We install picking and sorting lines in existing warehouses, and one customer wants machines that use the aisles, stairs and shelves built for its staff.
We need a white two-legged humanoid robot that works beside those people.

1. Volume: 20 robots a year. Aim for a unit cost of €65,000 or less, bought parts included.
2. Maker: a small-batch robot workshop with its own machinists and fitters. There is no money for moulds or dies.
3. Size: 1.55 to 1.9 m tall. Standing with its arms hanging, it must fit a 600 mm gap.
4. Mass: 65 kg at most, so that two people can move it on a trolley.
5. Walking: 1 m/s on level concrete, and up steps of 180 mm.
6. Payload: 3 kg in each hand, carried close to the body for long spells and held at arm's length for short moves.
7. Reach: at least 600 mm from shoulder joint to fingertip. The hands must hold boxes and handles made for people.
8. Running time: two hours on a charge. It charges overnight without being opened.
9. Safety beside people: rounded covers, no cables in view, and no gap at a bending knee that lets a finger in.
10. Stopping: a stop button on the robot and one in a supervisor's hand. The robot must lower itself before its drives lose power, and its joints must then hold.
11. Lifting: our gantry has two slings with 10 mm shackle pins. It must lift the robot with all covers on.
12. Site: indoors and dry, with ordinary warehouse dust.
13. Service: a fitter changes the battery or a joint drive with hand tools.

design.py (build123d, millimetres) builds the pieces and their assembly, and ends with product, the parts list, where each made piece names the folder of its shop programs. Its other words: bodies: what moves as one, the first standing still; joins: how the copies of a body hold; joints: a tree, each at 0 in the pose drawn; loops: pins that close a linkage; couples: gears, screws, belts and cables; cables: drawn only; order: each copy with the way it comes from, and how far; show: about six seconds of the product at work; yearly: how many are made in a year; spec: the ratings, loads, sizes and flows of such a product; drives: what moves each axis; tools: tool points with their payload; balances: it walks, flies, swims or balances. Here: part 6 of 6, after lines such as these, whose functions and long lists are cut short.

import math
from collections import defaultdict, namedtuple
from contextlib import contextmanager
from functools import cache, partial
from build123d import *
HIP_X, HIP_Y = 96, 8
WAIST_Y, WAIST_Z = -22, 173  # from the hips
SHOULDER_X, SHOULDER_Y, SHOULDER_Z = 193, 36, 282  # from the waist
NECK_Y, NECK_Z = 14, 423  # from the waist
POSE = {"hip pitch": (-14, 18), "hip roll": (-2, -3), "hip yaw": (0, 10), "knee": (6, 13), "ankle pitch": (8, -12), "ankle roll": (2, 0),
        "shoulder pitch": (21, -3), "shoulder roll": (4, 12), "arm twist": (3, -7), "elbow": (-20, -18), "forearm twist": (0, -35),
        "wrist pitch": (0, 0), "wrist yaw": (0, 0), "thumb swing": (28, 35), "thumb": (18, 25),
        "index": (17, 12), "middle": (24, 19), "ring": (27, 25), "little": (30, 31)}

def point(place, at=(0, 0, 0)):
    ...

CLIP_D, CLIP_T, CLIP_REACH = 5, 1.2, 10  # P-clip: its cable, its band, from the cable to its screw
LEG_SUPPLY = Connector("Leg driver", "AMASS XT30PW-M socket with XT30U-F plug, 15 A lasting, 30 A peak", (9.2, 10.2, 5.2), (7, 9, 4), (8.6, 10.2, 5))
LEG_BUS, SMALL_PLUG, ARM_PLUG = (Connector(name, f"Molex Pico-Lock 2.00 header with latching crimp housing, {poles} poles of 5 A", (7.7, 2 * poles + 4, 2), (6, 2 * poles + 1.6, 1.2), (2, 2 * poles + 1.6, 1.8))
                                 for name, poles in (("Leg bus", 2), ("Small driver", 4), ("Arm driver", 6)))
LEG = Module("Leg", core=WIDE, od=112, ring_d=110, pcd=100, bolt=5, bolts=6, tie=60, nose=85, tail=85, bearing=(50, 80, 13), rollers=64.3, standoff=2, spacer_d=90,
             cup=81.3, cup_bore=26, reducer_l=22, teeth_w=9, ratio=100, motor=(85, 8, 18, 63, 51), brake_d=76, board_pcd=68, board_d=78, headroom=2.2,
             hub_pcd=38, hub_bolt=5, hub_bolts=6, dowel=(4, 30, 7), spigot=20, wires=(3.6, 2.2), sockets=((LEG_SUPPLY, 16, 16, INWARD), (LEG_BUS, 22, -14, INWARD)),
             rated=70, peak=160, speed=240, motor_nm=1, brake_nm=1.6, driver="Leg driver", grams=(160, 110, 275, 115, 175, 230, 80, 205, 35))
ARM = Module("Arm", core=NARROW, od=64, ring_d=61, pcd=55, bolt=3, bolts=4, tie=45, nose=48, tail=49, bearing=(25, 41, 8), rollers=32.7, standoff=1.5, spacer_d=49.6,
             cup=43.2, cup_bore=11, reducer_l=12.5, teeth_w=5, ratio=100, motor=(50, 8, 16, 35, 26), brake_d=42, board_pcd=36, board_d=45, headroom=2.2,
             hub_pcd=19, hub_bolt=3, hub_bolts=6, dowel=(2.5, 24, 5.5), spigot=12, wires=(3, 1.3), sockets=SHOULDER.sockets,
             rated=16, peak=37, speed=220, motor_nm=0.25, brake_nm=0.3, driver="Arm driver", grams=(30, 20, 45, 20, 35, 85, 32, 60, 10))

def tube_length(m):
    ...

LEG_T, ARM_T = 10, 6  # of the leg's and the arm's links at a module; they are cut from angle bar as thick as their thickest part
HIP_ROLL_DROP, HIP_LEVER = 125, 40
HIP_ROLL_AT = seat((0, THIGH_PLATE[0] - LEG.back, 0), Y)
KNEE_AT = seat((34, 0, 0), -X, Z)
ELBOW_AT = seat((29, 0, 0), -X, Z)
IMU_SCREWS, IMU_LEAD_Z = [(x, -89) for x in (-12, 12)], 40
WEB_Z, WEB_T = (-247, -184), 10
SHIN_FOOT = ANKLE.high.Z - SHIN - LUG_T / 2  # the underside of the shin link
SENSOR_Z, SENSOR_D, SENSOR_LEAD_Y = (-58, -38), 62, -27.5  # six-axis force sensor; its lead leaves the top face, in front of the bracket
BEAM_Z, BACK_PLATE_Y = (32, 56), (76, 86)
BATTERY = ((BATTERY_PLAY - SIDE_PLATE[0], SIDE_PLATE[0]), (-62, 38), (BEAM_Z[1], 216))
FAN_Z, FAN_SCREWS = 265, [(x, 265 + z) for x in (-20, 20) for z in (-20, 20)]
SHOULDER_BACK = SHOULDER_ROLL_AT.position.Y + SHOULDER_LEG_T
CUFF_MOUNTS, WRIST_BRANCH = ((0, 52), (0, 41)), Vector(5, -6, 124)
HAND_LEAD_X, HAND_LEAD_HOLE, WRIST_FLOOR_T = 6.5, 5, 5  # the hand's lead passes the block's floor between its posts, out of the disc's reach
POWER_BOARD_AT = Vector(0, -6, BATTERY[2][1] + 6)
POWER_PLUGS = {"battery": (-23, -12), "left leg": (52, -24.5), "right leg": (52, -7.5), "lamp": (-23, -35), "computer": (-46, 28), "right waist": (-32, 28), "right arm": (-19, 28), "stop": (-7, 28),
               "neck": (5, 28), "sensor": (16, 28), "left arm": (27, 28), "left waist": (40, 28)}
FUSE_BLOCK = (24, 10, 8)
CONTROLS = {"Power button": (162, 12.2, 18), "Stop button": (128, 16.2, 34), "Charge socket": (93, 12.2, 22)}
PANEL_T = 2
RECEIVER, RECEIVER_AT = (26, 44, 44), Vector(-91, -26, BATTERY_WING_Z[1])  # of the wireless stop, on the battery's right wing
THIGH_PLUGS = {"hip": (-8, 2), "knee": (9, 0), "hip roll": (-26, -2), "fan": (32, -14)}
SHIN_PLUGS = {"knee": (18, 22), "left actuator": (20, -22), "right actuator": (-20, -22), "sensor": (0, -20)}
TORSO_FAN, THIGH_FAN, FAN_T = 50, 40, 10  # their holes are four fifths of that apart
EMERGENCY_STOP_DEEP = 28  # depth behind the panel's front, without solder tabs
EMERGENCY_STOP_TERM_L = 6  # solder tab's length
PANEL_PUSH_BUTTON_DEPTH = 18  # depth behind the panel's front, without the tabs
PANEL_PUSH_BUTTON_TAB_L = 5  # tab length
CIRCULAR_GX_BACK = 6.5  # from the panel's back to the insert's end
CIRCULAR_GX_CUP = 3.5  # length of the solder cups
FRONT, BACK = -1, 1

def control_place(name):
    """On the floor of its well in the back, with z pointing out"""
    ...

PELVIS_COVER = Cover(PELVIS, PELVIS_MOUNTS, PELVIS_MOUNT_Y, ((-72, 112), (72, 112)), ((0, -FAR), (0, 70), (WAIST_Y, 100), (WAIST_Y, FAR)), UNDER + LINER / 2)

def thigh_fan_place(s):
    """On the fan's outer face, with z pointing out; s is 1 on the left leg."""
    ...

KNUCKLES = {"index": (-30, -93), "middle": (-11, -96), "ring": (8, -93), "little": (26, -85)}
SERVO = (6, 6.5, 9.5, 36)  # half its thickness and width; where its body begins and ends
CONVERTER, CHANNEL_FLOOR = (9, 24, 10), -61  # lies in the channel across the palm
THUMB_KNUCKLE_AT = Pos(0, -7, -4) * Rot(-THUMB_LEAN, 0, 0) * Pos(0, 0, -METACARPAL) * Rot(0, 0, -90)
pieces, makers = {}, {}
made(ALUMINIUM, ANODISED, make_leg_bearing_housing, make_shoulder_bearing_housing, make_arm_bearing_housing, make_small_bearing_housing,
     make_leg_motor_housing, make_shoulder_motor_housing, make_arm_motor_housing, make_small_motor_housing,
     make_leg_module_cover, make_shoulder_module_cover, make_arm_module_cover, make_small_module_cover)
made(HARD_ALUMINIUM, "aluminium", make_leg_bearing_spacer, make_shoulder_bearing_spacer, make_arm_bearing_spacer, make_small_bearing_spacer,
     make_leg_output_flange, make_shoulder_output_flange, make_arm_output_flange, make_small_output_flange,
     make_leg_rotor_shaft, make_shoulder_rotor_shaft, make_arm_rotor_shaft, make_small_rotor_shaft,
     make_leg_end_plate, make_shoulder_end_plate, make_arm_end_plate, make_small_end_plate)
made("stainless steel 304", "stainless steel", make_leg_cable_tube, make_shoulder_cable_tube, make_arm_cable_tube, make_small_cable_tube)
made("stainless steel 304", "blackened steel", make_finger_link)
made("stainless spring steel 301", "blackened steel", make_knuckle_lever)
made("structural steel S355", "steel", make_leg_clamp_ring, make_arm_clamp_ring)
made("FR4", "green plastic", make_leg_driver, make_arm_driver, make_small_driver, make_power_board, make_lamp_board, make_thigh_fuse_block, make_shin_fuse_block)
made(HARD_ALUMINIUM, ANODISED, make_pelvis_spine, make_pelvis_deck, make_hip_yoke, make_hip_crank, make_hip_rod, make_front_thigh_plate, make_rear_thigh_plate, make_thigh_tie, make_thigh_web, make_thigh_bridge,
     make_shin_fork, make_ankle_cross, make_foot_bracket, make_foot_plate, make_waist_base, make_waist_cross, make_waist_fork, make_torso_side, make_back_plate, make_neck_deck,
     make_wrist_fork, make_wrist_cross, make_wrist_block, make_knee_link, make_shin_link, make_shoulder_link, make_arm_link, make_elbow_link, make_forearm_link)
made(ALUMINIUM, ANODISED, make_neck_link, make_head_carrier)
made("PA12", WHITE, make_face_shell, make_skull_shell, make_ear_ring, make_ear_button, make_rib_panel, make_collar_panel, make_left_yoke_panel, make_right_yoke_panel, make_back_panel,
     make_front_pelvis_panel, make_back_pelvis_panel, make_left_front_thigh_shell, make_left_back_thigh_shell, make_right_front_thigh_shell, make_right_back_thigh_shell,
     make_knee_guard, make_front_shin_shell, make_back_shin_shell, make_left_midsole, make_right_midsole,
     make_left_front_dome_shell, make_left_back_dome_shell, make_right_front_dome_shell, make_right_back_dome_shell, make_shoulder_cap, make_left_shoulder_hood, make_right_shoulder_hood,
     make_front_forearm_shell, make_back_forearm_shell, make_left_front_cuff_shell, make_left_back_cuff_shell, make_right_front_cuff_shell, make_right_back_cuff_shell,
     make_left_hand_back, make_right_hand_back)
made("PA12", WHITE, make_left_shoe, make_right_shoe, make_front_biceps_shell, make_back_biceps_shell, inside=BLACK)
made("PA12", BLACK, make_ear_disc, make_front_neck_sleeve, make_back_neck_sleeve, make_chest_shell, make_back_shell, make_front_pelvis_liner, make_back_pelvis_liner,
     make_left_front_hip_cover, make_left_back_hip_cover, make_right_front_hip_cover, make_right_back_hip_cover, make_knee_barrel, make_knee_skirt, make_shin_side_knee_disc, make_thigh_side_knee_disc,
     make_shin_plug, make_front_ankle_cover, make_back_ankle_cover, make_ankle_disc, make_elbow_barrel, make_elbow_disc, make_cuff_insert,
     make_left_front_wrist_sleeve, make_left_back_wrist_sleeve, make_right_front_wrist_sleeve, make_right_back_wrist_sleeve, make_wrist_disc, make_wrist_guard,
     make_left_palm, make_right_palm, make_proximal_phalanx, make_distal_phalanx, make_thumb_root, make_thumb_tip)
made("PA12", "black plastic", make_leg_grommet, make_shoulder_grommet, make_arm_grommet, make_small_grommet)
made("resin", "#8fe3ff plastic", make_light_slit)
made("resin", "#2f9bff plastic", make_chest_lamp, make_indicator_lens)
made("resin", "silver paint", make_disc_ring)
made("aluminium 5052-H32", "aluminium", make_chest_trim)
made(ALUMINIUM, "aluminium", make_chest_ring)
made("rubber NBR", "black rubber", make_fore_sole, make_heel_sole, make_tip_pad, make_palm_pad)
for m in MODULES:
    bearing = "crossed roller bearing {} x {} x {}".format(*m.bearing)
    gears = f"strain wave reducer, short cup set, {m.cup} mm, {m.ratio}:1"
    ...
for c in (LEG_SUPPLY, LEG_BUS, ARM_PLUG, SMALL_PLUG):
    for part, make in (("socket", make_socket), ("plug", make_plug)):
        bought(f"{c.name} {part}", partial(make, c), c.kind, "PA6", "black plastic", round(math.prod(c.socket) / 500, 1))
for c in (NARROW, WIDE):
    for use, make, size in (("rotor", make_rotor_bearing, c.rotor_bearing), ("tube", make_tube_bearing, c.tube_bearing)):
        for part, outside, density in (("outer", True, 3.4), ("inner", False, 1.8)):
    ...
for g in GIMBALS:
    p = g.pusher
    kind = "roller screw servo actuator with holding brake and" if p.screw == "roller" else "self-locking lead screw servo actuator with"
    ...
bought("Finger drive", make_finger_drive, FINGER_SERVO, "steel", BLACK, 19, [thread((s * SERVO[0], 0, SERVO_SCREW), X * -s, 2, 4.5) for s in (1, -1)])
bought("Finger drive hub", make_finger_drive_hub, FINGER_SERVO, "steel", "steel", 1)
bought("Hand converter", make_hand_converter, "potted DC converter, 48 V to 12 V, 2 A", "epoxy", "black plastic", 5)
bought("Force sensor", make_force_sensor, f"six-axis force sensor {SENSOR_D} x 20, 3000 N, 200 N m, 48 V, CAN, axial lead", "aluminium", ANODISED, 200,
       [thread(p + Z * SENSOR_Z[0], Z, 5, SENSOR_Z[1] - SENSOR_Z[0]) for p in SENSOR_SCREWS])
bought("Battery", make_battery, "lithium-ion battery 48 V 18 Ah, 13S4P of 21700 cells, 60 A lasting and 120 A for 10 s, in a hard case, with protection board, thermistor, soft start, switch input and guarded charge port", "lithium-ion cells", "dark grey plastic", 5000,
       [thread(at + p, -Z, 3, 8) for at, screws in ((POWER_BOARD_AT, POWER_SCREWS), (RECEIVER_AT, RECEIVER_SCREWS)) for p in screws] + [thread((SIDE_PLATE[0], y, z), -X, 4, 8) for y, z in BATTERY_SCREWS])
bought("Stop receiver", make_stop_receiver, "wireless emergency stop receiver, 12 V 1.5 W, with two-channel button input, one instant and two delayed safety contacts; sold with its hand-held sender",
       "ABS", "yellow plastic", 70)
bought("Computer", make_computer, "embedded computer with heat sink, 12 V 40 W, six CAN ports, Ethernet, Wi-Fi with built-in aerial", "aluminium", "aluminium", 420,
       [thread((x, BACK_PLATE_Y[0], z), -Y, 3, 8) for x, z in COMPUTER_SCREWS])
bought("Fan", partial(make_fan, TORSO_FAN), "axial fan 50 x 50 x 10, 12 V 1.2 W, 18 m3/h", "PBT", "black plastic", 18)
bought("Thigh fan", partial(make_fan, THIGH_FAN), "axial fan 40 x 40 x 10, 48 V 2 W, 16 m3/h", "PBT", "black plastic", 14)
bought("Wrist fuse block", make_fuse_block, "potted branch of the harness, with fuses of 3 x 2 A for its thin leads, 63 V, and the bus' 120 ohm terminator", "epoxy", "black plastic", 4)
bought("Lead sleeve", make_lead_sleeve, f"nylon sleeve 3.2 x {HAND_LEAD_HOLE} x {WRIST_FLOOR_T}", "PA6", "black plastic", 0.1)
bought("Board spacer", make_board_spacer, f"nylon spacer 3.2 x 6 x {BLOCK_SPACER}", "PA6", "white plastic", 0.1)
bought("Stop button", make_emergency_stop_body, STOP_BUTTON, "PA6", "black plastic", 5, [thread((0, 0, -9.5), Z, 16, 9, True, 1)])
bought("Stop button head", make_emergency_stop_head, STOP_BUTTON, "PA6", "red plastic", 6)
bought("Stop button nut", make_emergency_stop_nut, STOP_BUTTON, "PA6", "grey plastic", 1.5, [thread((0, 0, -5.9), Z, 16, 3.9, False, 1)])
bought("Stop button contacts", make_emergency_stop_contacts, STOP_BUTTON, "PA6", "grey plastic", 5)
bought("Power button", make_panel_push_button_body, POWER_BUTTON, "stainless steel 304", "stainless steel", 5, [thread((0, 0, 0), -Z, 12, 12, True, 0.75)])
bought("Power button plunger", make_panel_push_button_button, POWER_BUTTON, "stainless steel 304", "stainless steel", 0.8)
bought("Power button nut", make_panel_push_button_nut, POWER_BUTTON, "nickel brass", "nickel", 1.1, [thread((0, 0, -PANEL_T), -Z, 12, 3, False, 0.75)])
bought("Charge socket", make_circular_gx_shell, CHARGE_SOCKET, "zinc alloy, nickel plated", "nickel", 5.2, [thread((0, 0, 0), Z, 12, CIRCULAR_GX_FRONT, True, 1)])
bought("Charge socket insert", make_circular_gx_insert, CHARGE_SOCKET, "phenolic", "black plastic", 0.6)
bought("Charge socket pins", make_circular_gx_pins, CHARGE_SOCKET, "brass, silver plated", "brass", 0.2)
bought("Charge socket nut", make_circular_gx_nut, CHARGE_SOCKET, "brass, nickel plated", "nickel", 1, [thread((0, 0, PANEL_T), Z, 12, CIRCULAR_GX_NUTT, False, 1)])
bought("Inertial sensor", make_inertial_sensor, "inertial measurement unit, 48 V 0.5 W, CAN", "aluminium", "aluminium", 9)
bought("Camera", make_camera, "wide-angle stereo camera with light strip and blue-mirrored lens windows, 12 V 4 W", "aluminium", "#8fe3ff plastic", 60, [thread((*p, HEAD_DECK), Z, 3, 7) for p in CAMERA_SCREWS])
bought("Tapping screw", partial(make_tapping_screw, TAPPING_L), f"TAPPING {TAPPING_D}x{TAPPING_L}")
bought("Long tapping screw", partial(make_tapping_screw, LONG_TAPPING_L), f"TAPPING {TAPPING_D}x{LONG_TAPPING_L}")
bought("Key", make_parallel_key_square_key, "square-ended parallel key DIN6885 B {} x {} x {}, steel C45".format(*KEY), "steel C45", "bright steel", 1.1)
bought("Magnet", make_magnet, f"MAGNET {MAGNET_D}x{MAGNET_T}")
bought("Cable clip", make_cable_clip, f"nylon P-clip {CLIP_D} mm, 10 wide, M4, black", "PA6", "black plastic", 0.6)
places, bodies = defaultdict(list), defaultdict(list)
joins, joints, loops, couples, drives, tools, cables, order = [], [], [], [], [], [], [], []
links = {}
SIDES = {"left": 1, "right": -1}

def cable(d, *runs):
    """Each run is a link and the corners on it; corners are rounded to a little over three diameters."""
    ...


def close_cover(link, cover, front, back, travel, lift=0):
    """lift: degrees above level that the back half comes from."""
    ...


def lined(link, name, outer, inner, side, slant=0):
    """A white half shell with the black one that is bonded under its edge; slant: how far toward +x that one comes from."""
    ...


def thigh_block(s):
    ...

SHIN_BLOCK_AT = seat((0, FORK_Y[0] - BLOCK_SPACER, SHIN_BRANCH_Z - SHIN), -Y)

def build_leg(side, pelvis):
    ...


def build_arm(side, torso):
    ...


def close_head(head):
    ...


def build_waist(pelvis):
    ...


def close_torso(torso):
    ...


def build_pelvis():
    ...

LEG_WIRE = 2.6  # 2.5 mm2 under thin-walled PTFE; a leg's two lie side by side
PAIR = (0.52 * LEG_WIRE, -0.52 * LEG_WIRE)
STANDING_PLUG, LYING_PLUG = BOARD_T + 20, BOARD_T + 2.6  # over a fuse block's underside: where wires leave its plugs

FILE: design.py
def wire_leg(side):
    s = SIDES[side]
    torso, base, pelvis = (links[name] for name in ("torso", "waist base", "pelvis"))
    yoke, thigh, knee, shin, foot = (links[f"{side} {name}"] for name in ("hip yoke", "thigh", "knee link", "shin", "foot"))
    clip, x, deck = s * (WEB_T / 2 + CLIP_T + CLIP_D / 2), PAIR[0] * s, POWER_BOARD_AT.Z + CABLE_DECK
    upper = lambda name, k, rise=0: point(thigh_block(s), (THIGH_PLUGS[name][0] + s * k, THIGH_PLUGS[name][1], STANDING_PLUG + rise))
    lower = lambda name, k=0, out=0: point(SHIN_BLOCK_AT, (SHIN_PLUGS[name][0] + k, SHIN_PLUGS[name][1] + math.copysign(LEG_SUPPLY.grip[0] + out, SHIN_PLUGS[name][1]), LYING_PLUG))
    groove = KNEE_AT.position.X + LEG_T + 1.6
    for k in PAIR:
        start, y, feed, down, roll = plug(f"{side} leg", k), WAIST_Y + k - 0.3, upper("hip", k, 16), upper("knee", k, 12), upper("hip roll", k, 10)
        cable(LEG_WIRE, (torso, *start, (20 * s + k, 42, deck), (20 * s + k, 42, 34)), (base, (17 * s + k, 34, -4), (15 * s + k, 26, -17), (x + k, k - 0.3, -17)),
              (pelvis, (x, y, 100), (x, y, 36 + k), (x, k, 14 + k), (x, k, 0), (s * (HIP_X - 20), k, 0)), (yoke, (17 * s, k, 0)),
              (thigh, (29 * s, k, -40), (61 * s, k, -90), (61 * s, k, -160), feed, upper("hip", k)))
        cable(LEG_WIRE, (thigh, upper("hip roll", k), roll, (roll.X, -44 - k, roll.Z + 10), (k, -44 - k, -168), (k, -44 - k, -HIP_ROLL_DROP),
                         point(Pos(0, 0, -HIP_ROLL_DROP) * HIP_ROLL_AT, (k, 0, tube_length(LEG) + 2))))
        cable(LEG_WIRE, (thigh, upper("knee", k), down, (down.X, down.Y, -228.6), (clip, k, -228.6), (clip, k, -249), (0, k, -258), (0, k, -300)),
              (knee, (0, k, 61.5), (-groove, k, 61.5), (-groove, k, 48), (-52, k, 41), (-54, k, 0), (0, k, 0)),
              (shin, (groove, k, 0), (groove, k, SHIN_FOOT - 6), (41, k - 19, SHIN_FOOT - 6), lower("knee", k, 10), lower("knee", k)))
        fan, lead = thigh_fan_place(s), upper("fan", k / 2, -6)
        cable(1.2, (thigh, upper("fan", k / 2, -12), lead, (lead.X, 28 + k, -232), (3 * s, 28 + k, -226), (-20 * s, 28 + k, -222), point(fan, (k, 2 - THIGH_FAN / 2, -FAN_T - 8)),
                    point(fan, (k, 1 - THIGH_FAN / 2, -FAN_T))))
    for k, name in ((1, "left actuator"), (-1, "right actuator")):
        turn = lower(name, 0, 17)
        cable(3, (shin, lower(name), turn, (19 * k, 16.6, turn.Z)))
    cable(2.5, (shin, lower("sensor", 0, -6), (0, -23, -230), (10, -22, -290), (12, -18, -380)), (foot, (14, -22, 0), (0, SENSOR_LEAD_Y, -26), (0, SENSOR_LEAD_Y, SENSOR_Z[1])))


def wire_arm(side):
    s = SIDES[side]
    torso, shoulder, arm, elbow, forearm, wrist, hand = links["torso"], *(links[f"{side} {name}"] for name in ("shoulder", "upper arm", "elbow link", "forearm", "wrist", "hand"))
    (_, wide, high), bus, back = FUSE_BLOCK, (9 * s, 0, -45.5), SHOULDER_BACK + 1.8
    cable(2.8, (torso, *plug(f"{side} arm"), (36 * s, SHOULDER_Y, SHOULDER_Z), (110 * s, SHOULDER_Y, SHOULDER_Z)),
          (shoulder, (-55.8 * s, 0, 0), (-55.4 * s, 28, 0), (-53 * s, back, 0), (0, back, 0)), (arm, (0, 0, 0), (0, -45, 0), (0, -44, -52), (0, 0, -52), (0, 0, -110)),
          (elbow, (0, 0, 95), (-24, 3.5, 62), (-24.2, 3.5, 50), (-28.3, 2.5, 36.5), (-39.5, 1, 22), (-42.3, 0, -1.7), (0, 0, -0.8)),
          (forearm, (38, 0, 0), (37.2, 0, -16), (37, 0, -39.5), (0, 0, -39.5), (0, 0, -80)), (wrist, (0, 0, 148), (0, WRIST_BRANCH.Y, WRIST_BRANCH.Z + high)))
    for k in (2.4, -1.2):
        cable(ARM.wires[1], (elbow, point(ELBOW_AT, (ARM.sockets[0][1] + ARM_PLUG.grip[0], -k, ARM.board_top + 1)), (-36.4, k, 25.6), (-30, 1 + k / 2, 34)))
    for k in (1, -1):
        cable(1.5, (wrist, WRIST_BRANCH + Vector(5 * k - 5, wide / 2, high / 2), (9 * k, 7, 116)))
    cable(2, (wrist, WRIST_BRANCH, (0, -16, 80), (5 * s, -15, 33), (7 * s, -4.5, 24), (7 * s, -7.5, 14)), (hand, (7 * s, -9.5, -1), (7 * s, -9, -7), (HAND_LEAD_X * s, 0, -14.5), (HAND_LEAD_X * s, 0, -32), bus))
    cable(2, (hand, bus, (9 * s, 0, CHANNEL_FLOOR + CONVERTER[2])))
    for y, z in KNUCKLES.values():
        cable(1, (hand, bus, (0, y, bus[2]), (0, y, z + SERVO[3])))
    cable(1, (hand, bus, (0, 11, -48), (-12 * s, 11, -48), (-12 * s, 11, -38)))
    cable(1, (hand, bus, (-1.5 * s, -23, -49), (-12 * s, -25, -49)), (links[f"{side} thumb root"] * THUMB_KNUCKLE_AT, (-13.5, 0, 32), (-SERVO[0], 0, 32)))


PLUG_TOP, CABLE_DECK = 9, 27  # over the power board's underside: where cables end in their plugs, and where they clear its parts


def plug(name, aside=0, rise=CABLE_DECK):
    """The first two corners of a cable from the power board."""
    x, y = POWER_PLUGS[name]
    return [POWER_BOARD_AT + Vector(x + aside, y, z) for z in (PLUG_TOP, rise)]


def wire_trunk():
    pelvis, base, torso, neck, head = (links[name] for name in ("pelvis", "waist base", "torso", "neck", "head"))
    z = POWER_BOARD_AT.Z + CABLE_DECK
    cable(1.6, (torso, *plug("sensor"), (14, 42, z), (14, 42, 34)), (base, (12.5, 34, -4), (11.5, 24, -14), (0, 2.6, -14)),
          (pelvis, (0, WAIST_Y + 2.6, 100), (0, WAIST_Y + 2.6, IMU_LEAD_Z), (0, -91, IMU_LEAD_Z), (28, -90, 46), (28, -90, 78), (8, -90, 78)))
    for side, s in SIDES.items():
        cable(3, (torso, *plug(f"{side} waist"), (plug(f"{side} waist")[0].X, 41.5, z), (36 * s, 42, 185), (41 * s, 61, 165)))
    cable(2.4, (torso, *plug("neck"), (-1.3, NECK_Y, 300), (-1.3, NECK_Y, 350)), (neck, (-1.3, 0, -28.2), (-1.3, -14, -28.2), (-1.3, -33, -10), (-29, -30.6, -2), (-34.9, -23.5, 0), (-34.9, -17.5, 0)))
    cable(2.4, (torso, (1.3, 46, 275), (1.3, NECK_Y, 275), (1.3, NECK_Y, 350)), (neck, (1.3, 0, -28.2), (1.3, -14, -28.2), (1.3, -33, -10)), (head, (0, -34, 20), (0, -42, 56), (0, -68, 56)))
    cable(6, (torso, *plug("battery", rise=CABLE_DECK + 4), (-23, -62, z + 4), (-23, -54, BATTERY[2][1])))
    cable(3, (torso, *plug("computer"), (-40, 46, z)))
    terminal = lambda y, above_deck: (RECEIVER_AT.X + RECEIVER[0] / 2, y, z + above_deck)
    cable(3, (torso, *plug("stop", rise=CABLE_DECK + 5), (-7, -20, z + 5), terminal(-20, 5)))
    cable(2, (torso, (-30, 46, z + 20), (-30, -28, z + 20), terminal(-28, 20)))
    for k in (1.2, -1.2):  # pairs of single wires
        for row, y in ((1, -36), (-1, -40)):  # each contact of the stop button is a channel of its own
            x = k - 5 + 2.4 * row
            cable(1.5, (torso, terminal(y, 12 + k), (x, y, z + 12 + k), (x, 41.5, z + 12 + k), (x, 42, 134),
                        point(control_place("Stop button"), (3.7 * k, 6.7 * row, -EMERGENCY_STOP_DEEP - EMERGENCY_STOP_TERM_L))))
        for name, d, deep in (("Power button", 1.2, PANEL_PUSH_BUTTON_DEPTH + PANEL_PUSH_BUTTON_TAB_L), ("Charge socket", 1.8, PANEL_T + CIRCULAR_GX_BACK + CIRCULAR_GX_CUP)):
            cable(d, (torso, (2.2 * k, BATTERY[1][1], CONTROLS[name][0] + 14), point(control_place(name), (2.2 * k, 0, -deep))))
        cable(1.2, (torso, *plug("lamp", k), (k - 12, -66, z), (k - 6, -66, 187), (k - 6, -76, 187)))
        cable(1.2, (torso, (41, BACK_PLATE_Y[0], FAN_Z + k), (41, 91, FAN_Z + k), (25, 91, FAN_Z + k)))


def build_robot():
    pelvis = build_pelvis()
    torso, head = build_waist(pelvis)
    for side in SIDES:
        build_leg(side, pelvis)
    for side in SIDES:
        build_arm(side, torso)
    close_torso(torso)
    close_head(head)
    halves = [lined(pelvis, f"{half.lower()} pelvis", f"{half} pelvis panel", f"{half} pelvis liner", end) for end, half in ((FRONT, "Front"), (BACK, "Back"))]
    close_cover(pelvis, PELVIS_COVER, *halves, 150, POSE["hip pitch"][1])
    wire_trunk()
    for side in SIDES:
        wire_leg(side)
        wire_arm(side)


build_robot()


def copies(name):
    piece = makers[name]()
    return [(place, piece) for place in places[name]]


if __name__ == "__main__":
    assembly = Compound(children=[
        *[place * piece for place, piece in copies("Leg bearing housing")],  # Leg bearing housing
        *[place * piece for place, piece in copies("Shoulder bearing housing")],  # Shoulder bearing housing
        *[place * piece for place, piece in copies("Arm bearing housing")],  # Arm bearing housing
        *[place * piece for place, piece in copies("Small bearing housing")],  # Small bearing housing
        *[place * piece for place, piece in copies("Leg motor housing")],  # Leg motor housing
        *[place * piece for place, piece in copies("Shoulder motor housing")],  # Shoulder motor housing
        *[place * piece for place, piece in copies("Arm motor housing")],  # Arm motor housing
        *[place * piece for place, piece in copies("Small motor housing")],  # Small motor housing
        *[place * piece for place, piece in copies("Leg module cover")],  # Leg module cover
        *[place * piece for place, piece in copies("Shoulder module cover")],  # Shoulder module cover
        *[place * piece for place, piece in copies("Arm module cover")],  # Arm module cover
        *[place * piece for place, piece in copies("Small module cover")],  # Small module cover
        *[place * piece for place, piece in copies("Leg bearing spacer")],  # Leg bearing spacer
        *[place * piece for place, piece in copies("Shoulder bearing spacer")],  # Shoulder bearing spacer
        *[place * piece for place, piece in copies("Arm bearing spacer")],  # Arm bearing spacer
        *[place * piece for place, piece in copies("Small bearing spacer")],  # Small bearing spacer
        *[place * piece for place, piece in copies("Leg output flange")],  # Leg output flange
        *[place * piece for place, piece in copies("Shoulder output flange")],  # Shoulder output flange
        *[place * piece for place, piece in copies("Arm output flange")],  # Arm output flange
        *[place * piece for place, piece in copies("Small output flange")],  # Small output flange
        *[place * piece for place, piece in copies("Leg rotor shaft")],  # Leg rotor shaft
        *[place * piece for place, piece in copies("Shoulder rotor shaft")],  # Shoulder rotor shaft
        *[place * piece for place, piece in copies("Arm rotor shaft")],  # Arm rotor shaft
        *[place * piece for place, piece in copies("Small rotor shaft")],  # Small rotor shaft
        *[place * piece for place, piece in copies("Leg end plate")],  # Leg end plate
        *[place * piece for place, piece in copies("Shoulder end plate")],  # Shoulder end plate
        *[place * piece for place, piece in copies("Arm end plate")],  # Arm end plate
        *[place * piece for place, piece in copies("Small end plate")],  # Small end plate
        *[place * piece for place, piece in copies("Leg cable tube")],  # Leg cable tube
        *[place * piece for place, piece in copies("Shoulder cable tube")],  # Shoulder cable tube
        *[place * piece for place, piece in copies("Arm cable tube")],  # Arm cable tube
        *[place * piece for place, piece in copies("Small cable tube")],  # Small cable tube
        *[place * piece for place, piece in copies("Finger link")],  # Finger link
        *[place * piece for place, piece in copies("Knuckle lever")],  # Knuckle lever
        *[place * piece for place, piece in copies("Leg clamp ring")],  # Leg clamp ring
        *[place * piece for place, piece in copies("Arm clamp ring")],  # Arm clamp ring
        *[place * piece for place, piece in copies("Leg driver")],  # Leg driver
        *[place * piece for place, piece in copies("Arm driver")],  # Arm driver
        *[place * piece for place, piece in copies("Small driver")],  # Small driver
        *[place * piece for place, piece in copies("Power board")],  # Power board
        *[place * piece for place, piece in copies("Lamp board")],  # Lamp board
        *[place * piece for place, piece in copies("Thigh fuse block")],  # Thigh fuse block
        *[place * piece for place, piece in copies("Shin fuse block")],  # Shin fuse block
        *[place * piece for place, piece in copies("Pelvis spine")],  # Pelvis spine
        *[place * piece for place, piece in copies("Pelvis deck")],  # Pelvis deck
        *[place * piece for place, piece in copies("Hip yoke")],  # Hip yoke
        *[place * piece for place, piece in copies("Hip crank")],  # Hip crank
        *[place * piece for place, piece in copies("Hip rod")],  # Hip rod
        *[place * piece for place, piece in copies("Front thigh plate")],  # Front thigh plate
        *[place * piece for place, piece in copies("Rear thigh plate")],  # Rear thigh plate
        *[place * piece for place, piece in copies("Thigh tie")],  # Thigh tie
        *[place * piece for place, piece in copies("Thigh web")],  # Thigh web
        *[place * piece for place, piece in copies("Thigh bridge")],  # Thigh bridge
        *[place * piece for place, piece in copies("Shin fork")],  # Shin fork
        *[place * piece for place, piece in copies("Ankle cross")],  # Ankle cross
        *[place * piece for place, piece in copies("Foot bracket")],  # Foot bracket
        *[place * piece for place, piece in copies("Foot plate")],  # Foot plate
        *[place * piece for place, piece in copies("Waist base")],  # Waist base
        *[place * piece for place, piece in copies("Waist cross")],  # Waist cross
        *[place * piece for place, piece in copies("Waist fork")],  # Waist fork
        *[place * piece for place, piece in copies("Torso side")],  # Torso side
        *[place * piece for place, piece in copies("Back plate")],  # Back plate
        *[place * piece for place, piece in copies("Neck deck")],  # Neck deck
        *[place * piece for place, piece in copies("Wrist fork")],  # Wrist fork
        *[place * piece for place, piece in copies("Wrist cross")],  # Wrist cross
        *[place * piece for place, piece in copies("Wrist block")],  # Wrist block
        *[place * piece for place, piece in copies("Knee link")],  # Knee link
        *[place * piece for place, piece in copies("Shin link")],  # Shin link
        *[place * piece for place, piece in copies("Shoulder link")],  # Shoulder link
        *[place * piece for place, piece in copies("Arm link")],  # Arm link
        *[place * piece for place, piece in copies("Elbow link")],  # Elbow link
        *[place * piece for place, piece in copies("Forearm link")],  # Forearm link
        *[place * piece for place, piece in copies("Neck link")],  # Neck link
        *[place * piece for place, piece in copies("Head carrier")],  # Head carrier
        *[place * piece for place, piece in copies("Face shell")],  # Face shell
        *[place * piece for place, piece in copies("Skull shell")],  # Skull shell
        *[place * piece for place, piece in copies("Ear ring")],  # Ear ring
        *[place * piece for place, piece in copies("Ear button")],  # Ear button
        *[place * piece for place, piece in copies("Rib panel")],  # Rib panel
        *[place * piece for place, piece in copies("Collar panel")],  # Collar panel
        *[place * piece for place, piece in copies("Left yoke panel")],  # Left yoke panel
        *[place * piece for place, piece in copies("Right yoke panel")],  # Right yoke panel
        *[place * piece for place, piece in copies("Back panel")],  # Back panel
        *[place * piece for place, piece in copies("Front pelvis panel")],  # Front pelvis panel
        *[place * piece for place, piece in copies("Back pelvis panel")],  # Back pelvis panel
        *[place * piece for place, piece in copies("Left front thigh shell")],  # Left front thigh shell
        *[place * piece for place, piece in copies("Left back thigh shell")],  # Left back thigh shell
        *[place * piece for place, piece in copies("Right front thigh shell")],  # Right front thigh shell
        *[place * piece for place, piece in copies("Right back thigh shell")],  # Right back thigh shell
        *[place * piece for place, piece in copies("Knee guard")],  # Knee guard
        *[place * piece for place, piece in copies("Front shin shell")],  # Front shin shell
        *[place * piece for place, piece in copies("Back shin shell")],  # Back shin shell
        *[place * piece for place, piece in copies("Left midsole")],  # Left midsole
        *[place * piece for place, piece in copies("Right midsole")],  # Right midsole
        *[place * piece for place, piece in copies("Left front dome shell")],  # Left front dome shell
        *[place * piece for place, piece in copies("Left back dome shell")],  # Left back dome shell
        *[place * piece for place, piece in copies("Right front dome shell")],  # Right front dome shell
        *[place * piece for place, piece in copies("Right back dome shell")],  # Right back dome shell
        *[place * piece for place, piece in copies("Shoulder cap")],  # Shoulder cap
        *[place * piece for place, piece in copies("Left shoulder hood")],  # Left shoulder hood
        *[place * piece for place, piece in copies("Right shoulder hood")],  # Right shoulder hood
        *[place * piece for place, piece in copies("Front forearm shell")],  # Front forearm shell
        *[place * piece for place, piece in copies("Back forearm shell")],  # Back forearm shell
        *[place * piece for place, piece in copies("Left front cuff shell")],  # Left front cuff shell
        *[place * piece for place, piece in copies("Left back cuff shell")],  # Left back cuff shell
        *[place * piece for place, piece in copies("Right front cuff shell")],  # Right front cuff shell
        *[place * piece for place, piece in copies("Right back cuff shell")],  # Right back cuff shell
        *[place * piece for place, piece in copies("Left hand back")],  # Left hand back
        *[place * piece for place, piece in copies("Right hand back")],  # Right hand back
        *[place * piece for place, piece in copies("Left shoe")],  # Left shoe
        *[place * piece for place, piece in copies("Right shoe")],  # Right shoe
        *[place * piece for place, piece in copies("Front biceps shell")],  # Front biceps shell
        *[place * piece for place, piece in copies("Back biceps shell")],  # Back biceps shell
        *[place * piece for place, piece in copies("Ear disc")],  # Ear disc
        *[place * piece for place, piece in copies("Front neck sleeve")],  # Front neck sleeve
        *[place * piece for place, piece in copies("Back neck sleeve")],  # Back neck sleeve
        *[place * piece for place, piece in copies("Chest shell")],  # Chest shell
        *[place * piece for place, piece in copies("Back shell")],  # Back shell
        *[place * piece for place, piece in copies("Front pelvis liner")],  # Front pelvis liner
        *[place * piece for place, piece in copies("Back pelvis liner")],  # Back pelvis liner
        *[place * piece for place, piece in copies("Left front hip cover")],  # Left front hip cover
        *[place * piece for place, piece in copies("Left back hip cover")],  # Left back hip cover
        *[place * piece for place, piece in copies("Right front hip cover")],  # Right front hip cover
        *[place * piece for place, piece in copies("Right back hip cover")],  # Right back hip cover
        *[place * piece for place, piece in copies("Knee barrel")],  # Knee barrel
        *[place * piece for place, piece in copies("Knee skirt")],  # Knee skirt
        *[place * piece for place, piece in copies("Shin side knee disc")],  # Shin side knee disc
        *[place * piece for place, piece in copies("Thigh side knee disc")],  # Thigh side knee disc
        *[place * piece for place, piece in copies("Shin plug")],  # Shin plug
        *[place * piece for place, piece in copies("Front ankle cover")],  # Front ankle cover
        *[place * piece for place, piece in copies("Back ankle cover")],  # Back ankle cover
        *[place * piece for place, piece in copies("Ankle disc")],  # Ankle disc
        *[place * piece for place, piece in copies("Elbow barrel")],  # Elbow barrel
        *[place * piece for place, piece in copies("Elbow disc")],  # Elbow disc
        *[place * piece for place, piece in copies("Cuff insert")],  # Cuff insert
        *[place * piece for place, piece in copies("Left front wrist sleeve")],  # Left front wrist sleeve
        *[place * piece for place, piece in copies("Left back wrist sleeve")],  # Left back wrist sleeve
        *[place * piece for place, piece in copies("Right front wrist sleeve")],  # Right front wrist sleeve
        *[place * piece for place, piece in copies("Right back wrist sleeve")],  # Right back wrist sleeve
        *[place * piece for place, piece in copies("Wrist disc")],  # Wrist disc
        *[place * piece for place, piece in copies("Wrist guard")],  # Wrist guard
        *[place * piece for place, piece in copies("Left palm")],  # Left palm
        *[place * piece for place, piece in copies("Right palm")],  # Right palm
        *[place * piece for place, piece in copies("Proximal phalanx")],  # Proximal phalanx
        *[place * piece for place, piece in copies("Distal phalanx")],  # Distal phalanx
        *[place * piece for place, piece in copies("Thumb root")],  # Thumb root
        *[place * piece for place, piece in copies("Thumb tip")],  # Thumb tip
        *[place * piece for place, piece in copies("Leg grommet")],  # Leg grommet
        *[place * piece for place, piece in copies("Shoulder grommet")],  # Shoulder grommet
        *[place * piece for place, piece in copies("Arm grommet")],  # Arm grommet
        *[place * piece for place, piece in copies("Small grommet")],  # Small grommet
        *[place * piece for place, piece in copies("Light slit")],  # Light slit
        *[place * piece for place, piece in copies("Chest lamp")],  # Chest lamp
        *[place * piece for place, piece in copies("Indicator lens")],  # Indicator lens
        *[place * piece for place, piece in copies("Disc ring")],  # Disc ring
        *[place * piece for place, piece in copies("Chest trim")],  # Chest trim
        *[place * piece for place, piece in copies("Chest ring")],  # Chest ring
        *[place * piece for place, piece in copies("Fore sole")],  # Fore sole
        *[place * piece for place, piece in copies("Heel sole")],  # Heel sole
        *[place * piece for place, piece in copies("Tip pad")],  # Tip pad
        *[place * piece for place, piece in copies("Palm pad")],  # Palm pad
        *[place * piece for place, piece in copies("Leg bearing outer ring")],  # Leg bearing outer ring
        *[place * piece for place, piece in copies("Leg bearing inner ring")],  # Leg bearing inner ring
        *[place * piece for place, piece in copies("Leg reducer ring")],  # Leg reducer ring
        *[place * piece for place, piece in copies("Leg reducer output")],  # Leg reducer output
        *[place * piece for place, piece in copies("Leg reducer input")],  # Leg reducer input
        *[place * piece for place, piece in copies("Leg stator")],  # Leg stator
        *[place * piece for place, piece in copies("Leg rotor")],  # Leg rotor
        *[place * piece for place, piece in copies("Leg brake")],  # Leg brake
        *[place * piece for place, piece in copies("Leg brake disc")],  # Leg brake disc
        *[place * piece for place, piece in copies("Leg seal")],  # Leg seal
        *[place * piece for place, piece in copies("Leg cable liner")],  # Leg cable liner
        *[place * piece for place, piece in copies("Shoulder bearing outer ring")],  # Shoulder bearing outer ring
        *[place * piece for place, piece in copies("Shoulder bearing inner ring")],  # Shoulder bearing inner ring
        *[place * piece for place, piece in copies("Shoulder reducer ring")],  # Shoulder reducer ring
        *[place * piece for place, piece in copies("Shoulder reducer output")],  # Shoulder reducer output
        *[place * piece for place, piece in copies("Shoulder reducer input")],  # Shoulder reducer input
        *[place * piece for place, piece in copies("Shoulder stator")],  # Shoulder stator
        *[place * piece for place, piece in copies("Shoulder rotor")],  # Shoulder rotor
        *[place * piece for place, piece in copies("Shoulder brake")],  # Shoulder brake
        *[place * piece for place, piece in copies("Shoulder brake disc")],  # Shoulder brake disc
        *[place * piece for place, piece in copies("Shoulder seal")],  # Shoulder seal
        *[place * piece for place, piece in copies("Shoulder cable liner")],  # Shoulder cable liner
        *[place * piece for place, piece in copies("Arm bearing outer ring")],  # Arm bearing outer ring
        *[place * piece for place, piece in copies("Arm bearing inner ring")],  # Arm bearing inner ring
        *[place * piece for place, piece in copies("Arm reducer ring")],  # Arm reducer ring
        *[place * piece for place, piece in copies("Arm reducer output")],  # Arm reducer output
        *[place * piece for place, piece in copies("Arm reducer input")],  # Arm reducer input
        *[place * piece for place, piece in copies("Arm stator")],  # Arm stator
        *[place * piece for place, piece in copies("Arm rotor")],  # Arm rotor
        *[place * piece for place, piece in copies("Arm brake")],  # Arm brake
        *[place * piece for place, piece in copies("Arm brake disc")],  # Arm brake disc
        *[place * piece for place, piece in copies("Arm seal")],  # Arm seal
        *[place * piece for place, piece in copies("Arm cable liner")],  # Arm cable liner
        *[place * piece for place, piece in copies("Small bearing outer ring")],  # Small bearing outer ring
        *[place * piece for place, piece in copies("Small bearing inner ring")],  # Small bearing inner ring
        *[place * piece for place, piece in copies("Small reducer ring")],  # Small reducer ring
        *[place * piece for place, piece in copies("Small reducer output")],  # Small reducer output
        *[place * piece for place, piece in copies("Small reducer input")],  # Small reducer input
        *[place * piece for place, piece in copies("Small stator")],  # Small stator
        *[place * piece for place, piece in copies("Small rotor")],  # Small rotor
        *[place * piece for place, piece in copies("Small brake")],  # Small brake
        *[place * piece for place, piece in copies("Small brake disc")],  # Small brake disc
        *[place * piece for place, piece in copies("Small seal")],  # Small seal
        *[place * piece for place, piece in copies("Small cable liner")],  # Small cable liner
        *[place * piece for place, piece in copies("Leg driver socket")],  # Leg driver socket
        *[place * piece for place, piece in copies("Leg driver plug")],  # Leg driver plug
        *[place * piece for place, piece in copies("Leg bus socket")],  # Leg bus socket
        *[place * piece for place, piece in copies("Leg bus plug")],  # Leg bus plug
        *[place * piece for place, piece in copies("Arm driver socket")],  # Arm driver socket
        *[place * piece for place, piece in copies("Arm driver plug")],  # Arm driver plug
        *[place * piece for place, piece in copies("Small driver socket")],  # Small driver socket
        *[place * piece for place, piece in copies("Small driver plug")],  # Small driver plug
        *[place * piece for place, piece in copies("Rotor bearing outer ring")],  # Rotor bearing outer ring
        *[place * piece for place, piece in copies("Rotor bearing inner ring")],  # Rotor bearing inner ring
        *[place * piece for place, piece in copies("Tube bearing outer ring")],  # Tube bearing outer ring
        *[place * piece for place, piece in copies("Tube bearing inner ring")],  # Tube bearing inner ring
        *[place * piece for place, piece in copies("Wave washer")],  # Wave washer
        *[place * piece for place, piece in copies("Rotor circlip")],  # Rotor circlip
        *[place * piece for place, piece in copies("Rotor encoder ring")],  # Rotor encoder ring
        *[place * piece for place, piece in copies("Output encoder ring")],  # Output encoder ring
        *[place * piece for place, piece in copies("Leg rotor bearing outer ring")],  # Leg rotor bearing outer ring
        *[place * piece for place, piece in copies("Leg rotor bearing inner ring")],  # Leg rotor bearing inner ring
        *[place * piece for place, piece in copies("Leg tube bearing outer ring")],  # Leg tube bearing outer ring
        *[place * piece for place, piece in copies("Leg tube bearing inner ring")],  # Leg tube bearing inner ring
        *[place * piece for place, piece in copies("Leg wave washer")],  # Leg wave washer
        *[place * piece for place, piece in copies("Leg rotor circlip")],  # Leg rotor circlip
        *[place * piece for place, piece in copies("Leg rotor encoder ring")],  # Leg rotor encoder ring
        *[place * piece for place, piece in copies("Leg output encoder ring")],  # Leg output encoder ring
        *[place * piece for place, piece in copies("Ankle actuator")],  # Ankle actuator
        *[place * piece for place, piece in copies("Ankle push rod")],  # Ankle push rod
        *[place * piece for place, piece in copies("Ankle rod end ball")],  # Ankle rod end ball
        *[place * piece for place, piece in copies("Waist actuator")],  # Waist actuator
        *[place * piece for place, piece in copies("Waist push rod")],  # Waist push rod
        *[place * piece for place, piece in copies("Waist rod end ball")],  # Waist rod end ball
        *[place * piece for place, piece in copies("Wrist actuator")],  # Wrist actuator
        *[place * piece for place, piece in copies("Wrist push rod")],  # Wrist push rod
        *[place * piece for place, piece in copies("Wrist rod end ball")],  # Wrist rod end ball
        *[place * piece for place, piece in copies("Finger drive")],  # Finger drive
        *[place * piece for place, piece in copies("Finger drive hub")],  # Finger drive hub
        *[place * piece for place, piece in copies("Hand converter")],  # Hand converter
        *[place * piece for place, piece in copies("Force sensor")],  # Force sensor
        *[place * piece for place, piece in copies("Battery")],  # Battery
        *[place * piece for place, piece in copies("Stop receiver")],  # Stop receiver
        *[place * piece for place, piece in copies("Computer")],  # Computer
        *[place * piece for place, piece in copies("Fan")],  # Fan
        *[place * piece for place, piece in copies("Thigh fan")],  # Thigh fan
        *[place * piece for place, piece in copies("Wrist fuse block")],  # Wrist fuse block
        *[place * piece for place, piece in copies("Lead sleeve")],  # Lead sleeve
        *[place * piece for place, piece in copies("Board spacer")],  # Board spacer
        *[place * piece for place, piece in copies("Stop button")],  # Stop button
        *[place * piece for place, piece in copies("Stop button head")],  # Stop button head
        *[place * piece for place, piece in copies("Stop button nut")],  # Stop button nut
        *[place * piece for place, piece in copies("Stop button contacts")],  # Stop button contacts
        *[place * piece for place, piece in copies("Power button")],  # Power button
        *[place * piece for place, piece in copies("Power button plunger")],  # Power button plunger
        *[place * piece for place, piece in copies("Power button nut")],  # Power button nut
        *[place * piece for place, piece in copies("Charge socket")],  # Charge socket
        *[place * piece for place, piece in copies("Charge socket insert")],  # Charge socket insert
        *[place * piece for place, piece in copies("Charge socket pins")],  # Charge socket pins
        *[place * piece for place, piece in copies("Charge socket nut")],  # Charge socket nut
        *[place * piece for place, piece in copies("Inertial sensor")],  # Inertial sensor
        *[place * piece for place, piece in copies("Camera")],  # Camera
        *[place * piece for place, piece in copies("Tapping screw")],  # Tapping screw
        *[place * piece for place, piece in copies("Long tapping screw")],  # Long tapping screw
        *[place * piece for place, piece in copies("Key")],  # Key
        *[place * piece for place, piece in copies("Magnet")],  # Magnet
        *[place * piece for place, piece in copies("Cable clip")],  # Cable clip
        *[place * piece for place, piece in copies("Dowel 4x12")],  # Dowel 4x12
        *[place * piece for place, piece in copies("Screw M5x16")],  # Screw M5x16
        *[place * piece for place, piece in copies("Screw M3x8")],  # Screw M3x8
        *[place * piece for place, piece in copies("Dowel 4x30")],  # Dowel 4x30
        *[place * piece for place, piece in copies("Screw M2x16")],  # Screw M2x16
        *[place * piece for place, piece in copies("Screw M3x60")],  # Screw M3x60
        *[place * piece for place, piece in copies("Screw M5x70")],  # Screw M5x70
        *[place * piece for place, piece in copies("Screw M5x35")],  # Screw M5x35
        *[place * piece for place, piece in copies("Bush 8x7.5")],  # Bush 8x7.5
        *[place * piece for place, piece in copies("Pivot pin 8x70")],  # Pivot pin 8x70
        *[place * piece for place, piece in copies("Pivot pin 8x32")],  # Pivot pin 8x32
        *[place * piece for place, piece in copies("Screw M3x16")],  # Screw M3x16
        *[place * piece for place, piece in copies("Dowel 2.5x20")],  # Dowel 2.5x20
        *[place * piece for place, piece in copies("Screw M2.5x40")],  # Screw M2.5x40

        *[place * piece for place, piece in copies("Screw M2.5x45")],  # Screw M2.5x45
        *[place * piece for place, piece in copies("Screw M2.5x22")],  # Screw M2.5x22
        *[place * piece for place, piece in copies("Screw M3x12")],  # Screw M3x12
        *[place * piece for place, piece in copies("Screw M3x10")],  # Screw M3x10
        *[place * piece for place, piece in copies("Screw M4x12")],  # Screw M4x12
        *[place * piece for place, piece in copies("Pivot pin 8x22")],  # Pivot pin 8x22
        *[place * piece for place, piece in copies("Washer M5")],  # Washer M5
        *[place * piece for place, piece in copies("Screw M5x8")],  # Screw M5x8
        *[place * piece for place, piece in copies("Pivot pin 10x24")],  # Pivot pin 10x24
        *[place * piece for place, piece in copies("Bush 10x9")],  # Bush 10x9
        *[place * piece for place, piece in copies("Dowel 5x16")],  # Dowel 5x16
        *[place * piece for place, piece in copies("Screw M4x10")],  # Screw M4x10
        *[place * piece for place, piece in copies("Washer M6")],  # Washer M6
        *[place * piece for place, piece in copies("Screw M6x10")],  # Screw M6x10
        *[place * piece for place, piece in copies("Screw M5x20")],  # Screw M5x20
        *[place * piece for place, piece in copies("Screw M4x16")],  # Screw M4x16
        *[place * piece for place, piece in copies("Screw M5x40")],  # Screw M5x40
        *[place * piece for place, piece in copies("Screw M6x35")],  # Screw M6x35
        *[place * piece for place, piece in copies("Pivot pin 8x51.5")],  # Pivot pin 8x51.5
        *[place * piece for place, piece in copies("Pivot pin 8x35")],  # Pivot pin 8x35
        *[place * piece for place, piece in copies("Pivot pin 8x45.5")],  # Pivot pin 8x45.5
        *[place * piece for place, piece in copies("Dowel 3x24")],  # Dowel 3x24
        *[place * piece for place, piece in copies("Screw M3x50")],  # Screw M3x50
        *[place * piece for place, piece in copies("Screw M3x55")],  # Screw M3x55
        *[place * piece for place, piece in copies("Screw M4x25")],  # Screw M4x25
        *[place * piece for place, piece in copies("Dowel 2.5x24")],  # Dowel 2.5x24
        *[place * piece for place, piece in copies("Screw M3x45")],  # Screw M3x45
        *[place * piece for place, piece in copies("Screw M3x30")],  # Screw M3x30
        *[place * piece for place, piece in copies("Screw M3x25")],  # Screw M3x25
        *[place * piece for place, piece in copies("Bush 4x4")],  # Bush 4x4
        *[place * piece for place, piece in copies("Pivot pin 4x27.5")],  # Pivot pin 4x27.5
        *[place * piece for place, piece in copies("Pivot pin 4x10")],  # Pivot pin 4x10
        *[place * piece for place, piece in copies("Dowel 2x8")],  # Dowel 2x8
        *[place * piece for place, piece in copies("Dowel 3x16")],  # Dowel 3x16
        *[place * piece for place, piece in copies("Screw M2x5")],  # Screw M2x5
        *[place * piece for place, piece in copies("Pivot pin 4x22")],  # Pivot pin 4x22
        *[place * piece for place, piece in copies("Washer M2.5")],  # Washer M2.5
        *[place * piece for place, piece in copies("Screw M2.5x4")],  # Screw M2.5x4
    ])


def stance(seconds, **angles):
    move = {}
    for word, value in angles.items():
        for name in (KNUCKLES if word == "fingers" else [word.replace("_", " ")]):
            move.update({f"{side} {name}": to - drawn for side, to, drawn in zip(SIDES, value, POSE[name])} if name in POSE else {name: value})
    return {"move": move, "seconds": seconds}


show = [stance(0.6, hip_pitch=(-13, -21), knee=(30, 55), ankle_pitch=(-17, -12), hip_yaw=(0, 0), hip_roll=(0, 1), ankle_roll=(0, -1), shoulder_pitch=(8, 8), shoulder_roll=(8, 8)),
        stance(0.6, hip_pitch=(18, -14), knee=(13, 6), ankle_pitch=(-12, 8), hip_yaw=(8, 0), hip_roll=(0, 0), ankle_roll=(0, 0), shoulder_pitch=(-12, 20), waist_yaw=-4),
        stance(0.6, hip_pitch=(-21, -13), knee=(55, 30), ankle_pitch=(-12, -17), hip_yaw=(0, 0), hip_roll=(3, 0), ankle_roll=(-3, 0), shoulder_pitch=(0, 0), waist_yaw=0),
        stance(1.2, hip_pitch=(-14, -14), knee=(28, 28), ankle_pitch=(-14, -14), hip_roll=(2, 2), ankle_roll=(-2, -2), waist_yaw=22, waist_pitch=10, waist_roll=3, neck_yaw=10, neck_pitch=14,
               shoulder_pitch=(-42, -42), shoulder_roll=(14, 14), arm_twist=(-8, -8), elbow=(-35, -35), forearm_twist=(10, 10), wrist_pitch=(15, 15), wrist_yaw=(-10, -10),
               fingers=(4, 4), thumb_swing=(40, 40), thumb=(4, 4)),
        stance(0.6, shoulder_roll=(6, 6), arm_twist=(-16, -16), wrist_yaw=(8, 8), fingers=(38, 38), thumb_swing=(60, 60), thumb=(20, 20)),
        stance(1.4, waist_yaw=-28, waist_pitch=0, waist_roll=-3, neck_yaw=-25, neck_pitch=4, shoulder_pitch=(-20, -20), elbow=(-88, -88), forearm_twist=(25, 25), wrist_pitch=(-10, -10)),
        stance(1.0, waist_pitch=8, neck_pitch=14, shoulder_pitch=(-38, -38), shoulder_roll=(14, 14), elbow=(-45, -45), wrist_pitch=(10, 10), fingers=(6, 6), thumb=(4, 4))]

product = {
    "name": "Doozy bipedal humanoid robot", "yearly": 20, "balances": True,
    "pieces": pieces, "bodies": dict(bodies), "joins": joins, "joints": joints, "loops": loops, "couples": couples, "drives": drives, "tools": tools, "order": order, "show": show,
    # Rails, all from the 48 V 18 Ah battery (840 Wh; 60 A, 120 A for 10 s) through the power board. The power button switches the battery; the charge socket goes to its guarded port.
    #   48 V for each leg, behind a 30 A fuse and a contactor of its own, on 2.5 mm2: four modules (25 A peak each in their phases) and two ankle actuators (10 A). Waist yaw hangs on the left leg's pair.
    #     A leg takes about 4 A in walking and 25 A with all its sagittal drives at their rating; the controller holds its peaks to 55 A for a second, which the fuse carries.
    #     The thigh's fuse block branches to the lower leg, to the hip roll module and, with 1 A, to the fan; the shin's to the ankle actuators (10 A, 0.75 mm2) and the force sensor (1 A). Their fuses pull out.
    #   48 V for the upper body, behind a 30 A fuse and a contactor, then a fuse for each lead: each arm 10 A (0.75 mm2), each waist actuator 10 A (0.75 mm2, 8 A peak), neck 5 A (0.35 mm2),
    #     inertial sensor 0.5 A. The wrist's fuse block gives each actuator and the hand 2 A; a converter in each palm gives the fingers 12 V 2 A.
    #   12 V 5 A from the board's converter, behind a 3 A fuse: computer 3.3 A, with fan and camera on its headers; lamp board; stop receiver; the contactors' coils.
    # Each harness carries supply and CAN in PTFE wire under a polyester braid, with a crimped branch to each module's plug. A leg's is in three lengths, plugged at both ends: power board to thigh block,
    # thigh block to hip roll, thigh block to shin block. Their XT30 and CAN plugs pass the 13.4 bores whole; the feed's two Mini-Fit Sr. contacts, and the contacts of the arms' and the neck's plugs,
    # are threaded bare, latch in their housings, and come out again with a release tool. The driver's lead holds the three phases and the brake's pair, and its two sensors read the encoder rings.
    # Each limb's CAN bus has 120 ohms on the power board, and 120 on the shin's or in the wrist's fuse block; the short buses of waist and neck have 62 on the power board.
    # Push rod actuators, finger drives and the feet's force sensors have their own electronics and hang on the harness of their limb.
    # The stop button's two contacts and the radio link of a hand-held sender (not drawn) go to the stop receiver; a lost link counts as a stop. Its instant contact tells the computer, which sets both feet down and crouches.
    # One second later its two delayed contacts open, one in the feed and one in the return of the contactors' coils: all drives lose their 48 V, and their brakes close. Hung by its eyes, the robot opens its brakes on command.
    # The torso's fan draws its air through the gap round the waist and the computer's fins; a thigh's fan draws it in at hip and knee, along the modules. Each blows out of slots behind.
    # A harness is drawn as one round cable, a leg's as its two supply wires, without CAN pairs, braid, ties and slack loops
    "cables": cables,
    "spec": {"grams": 55000, "size": [None, None, 1690], "volts": 48, "watts": 400, "run_hours": 2},
}
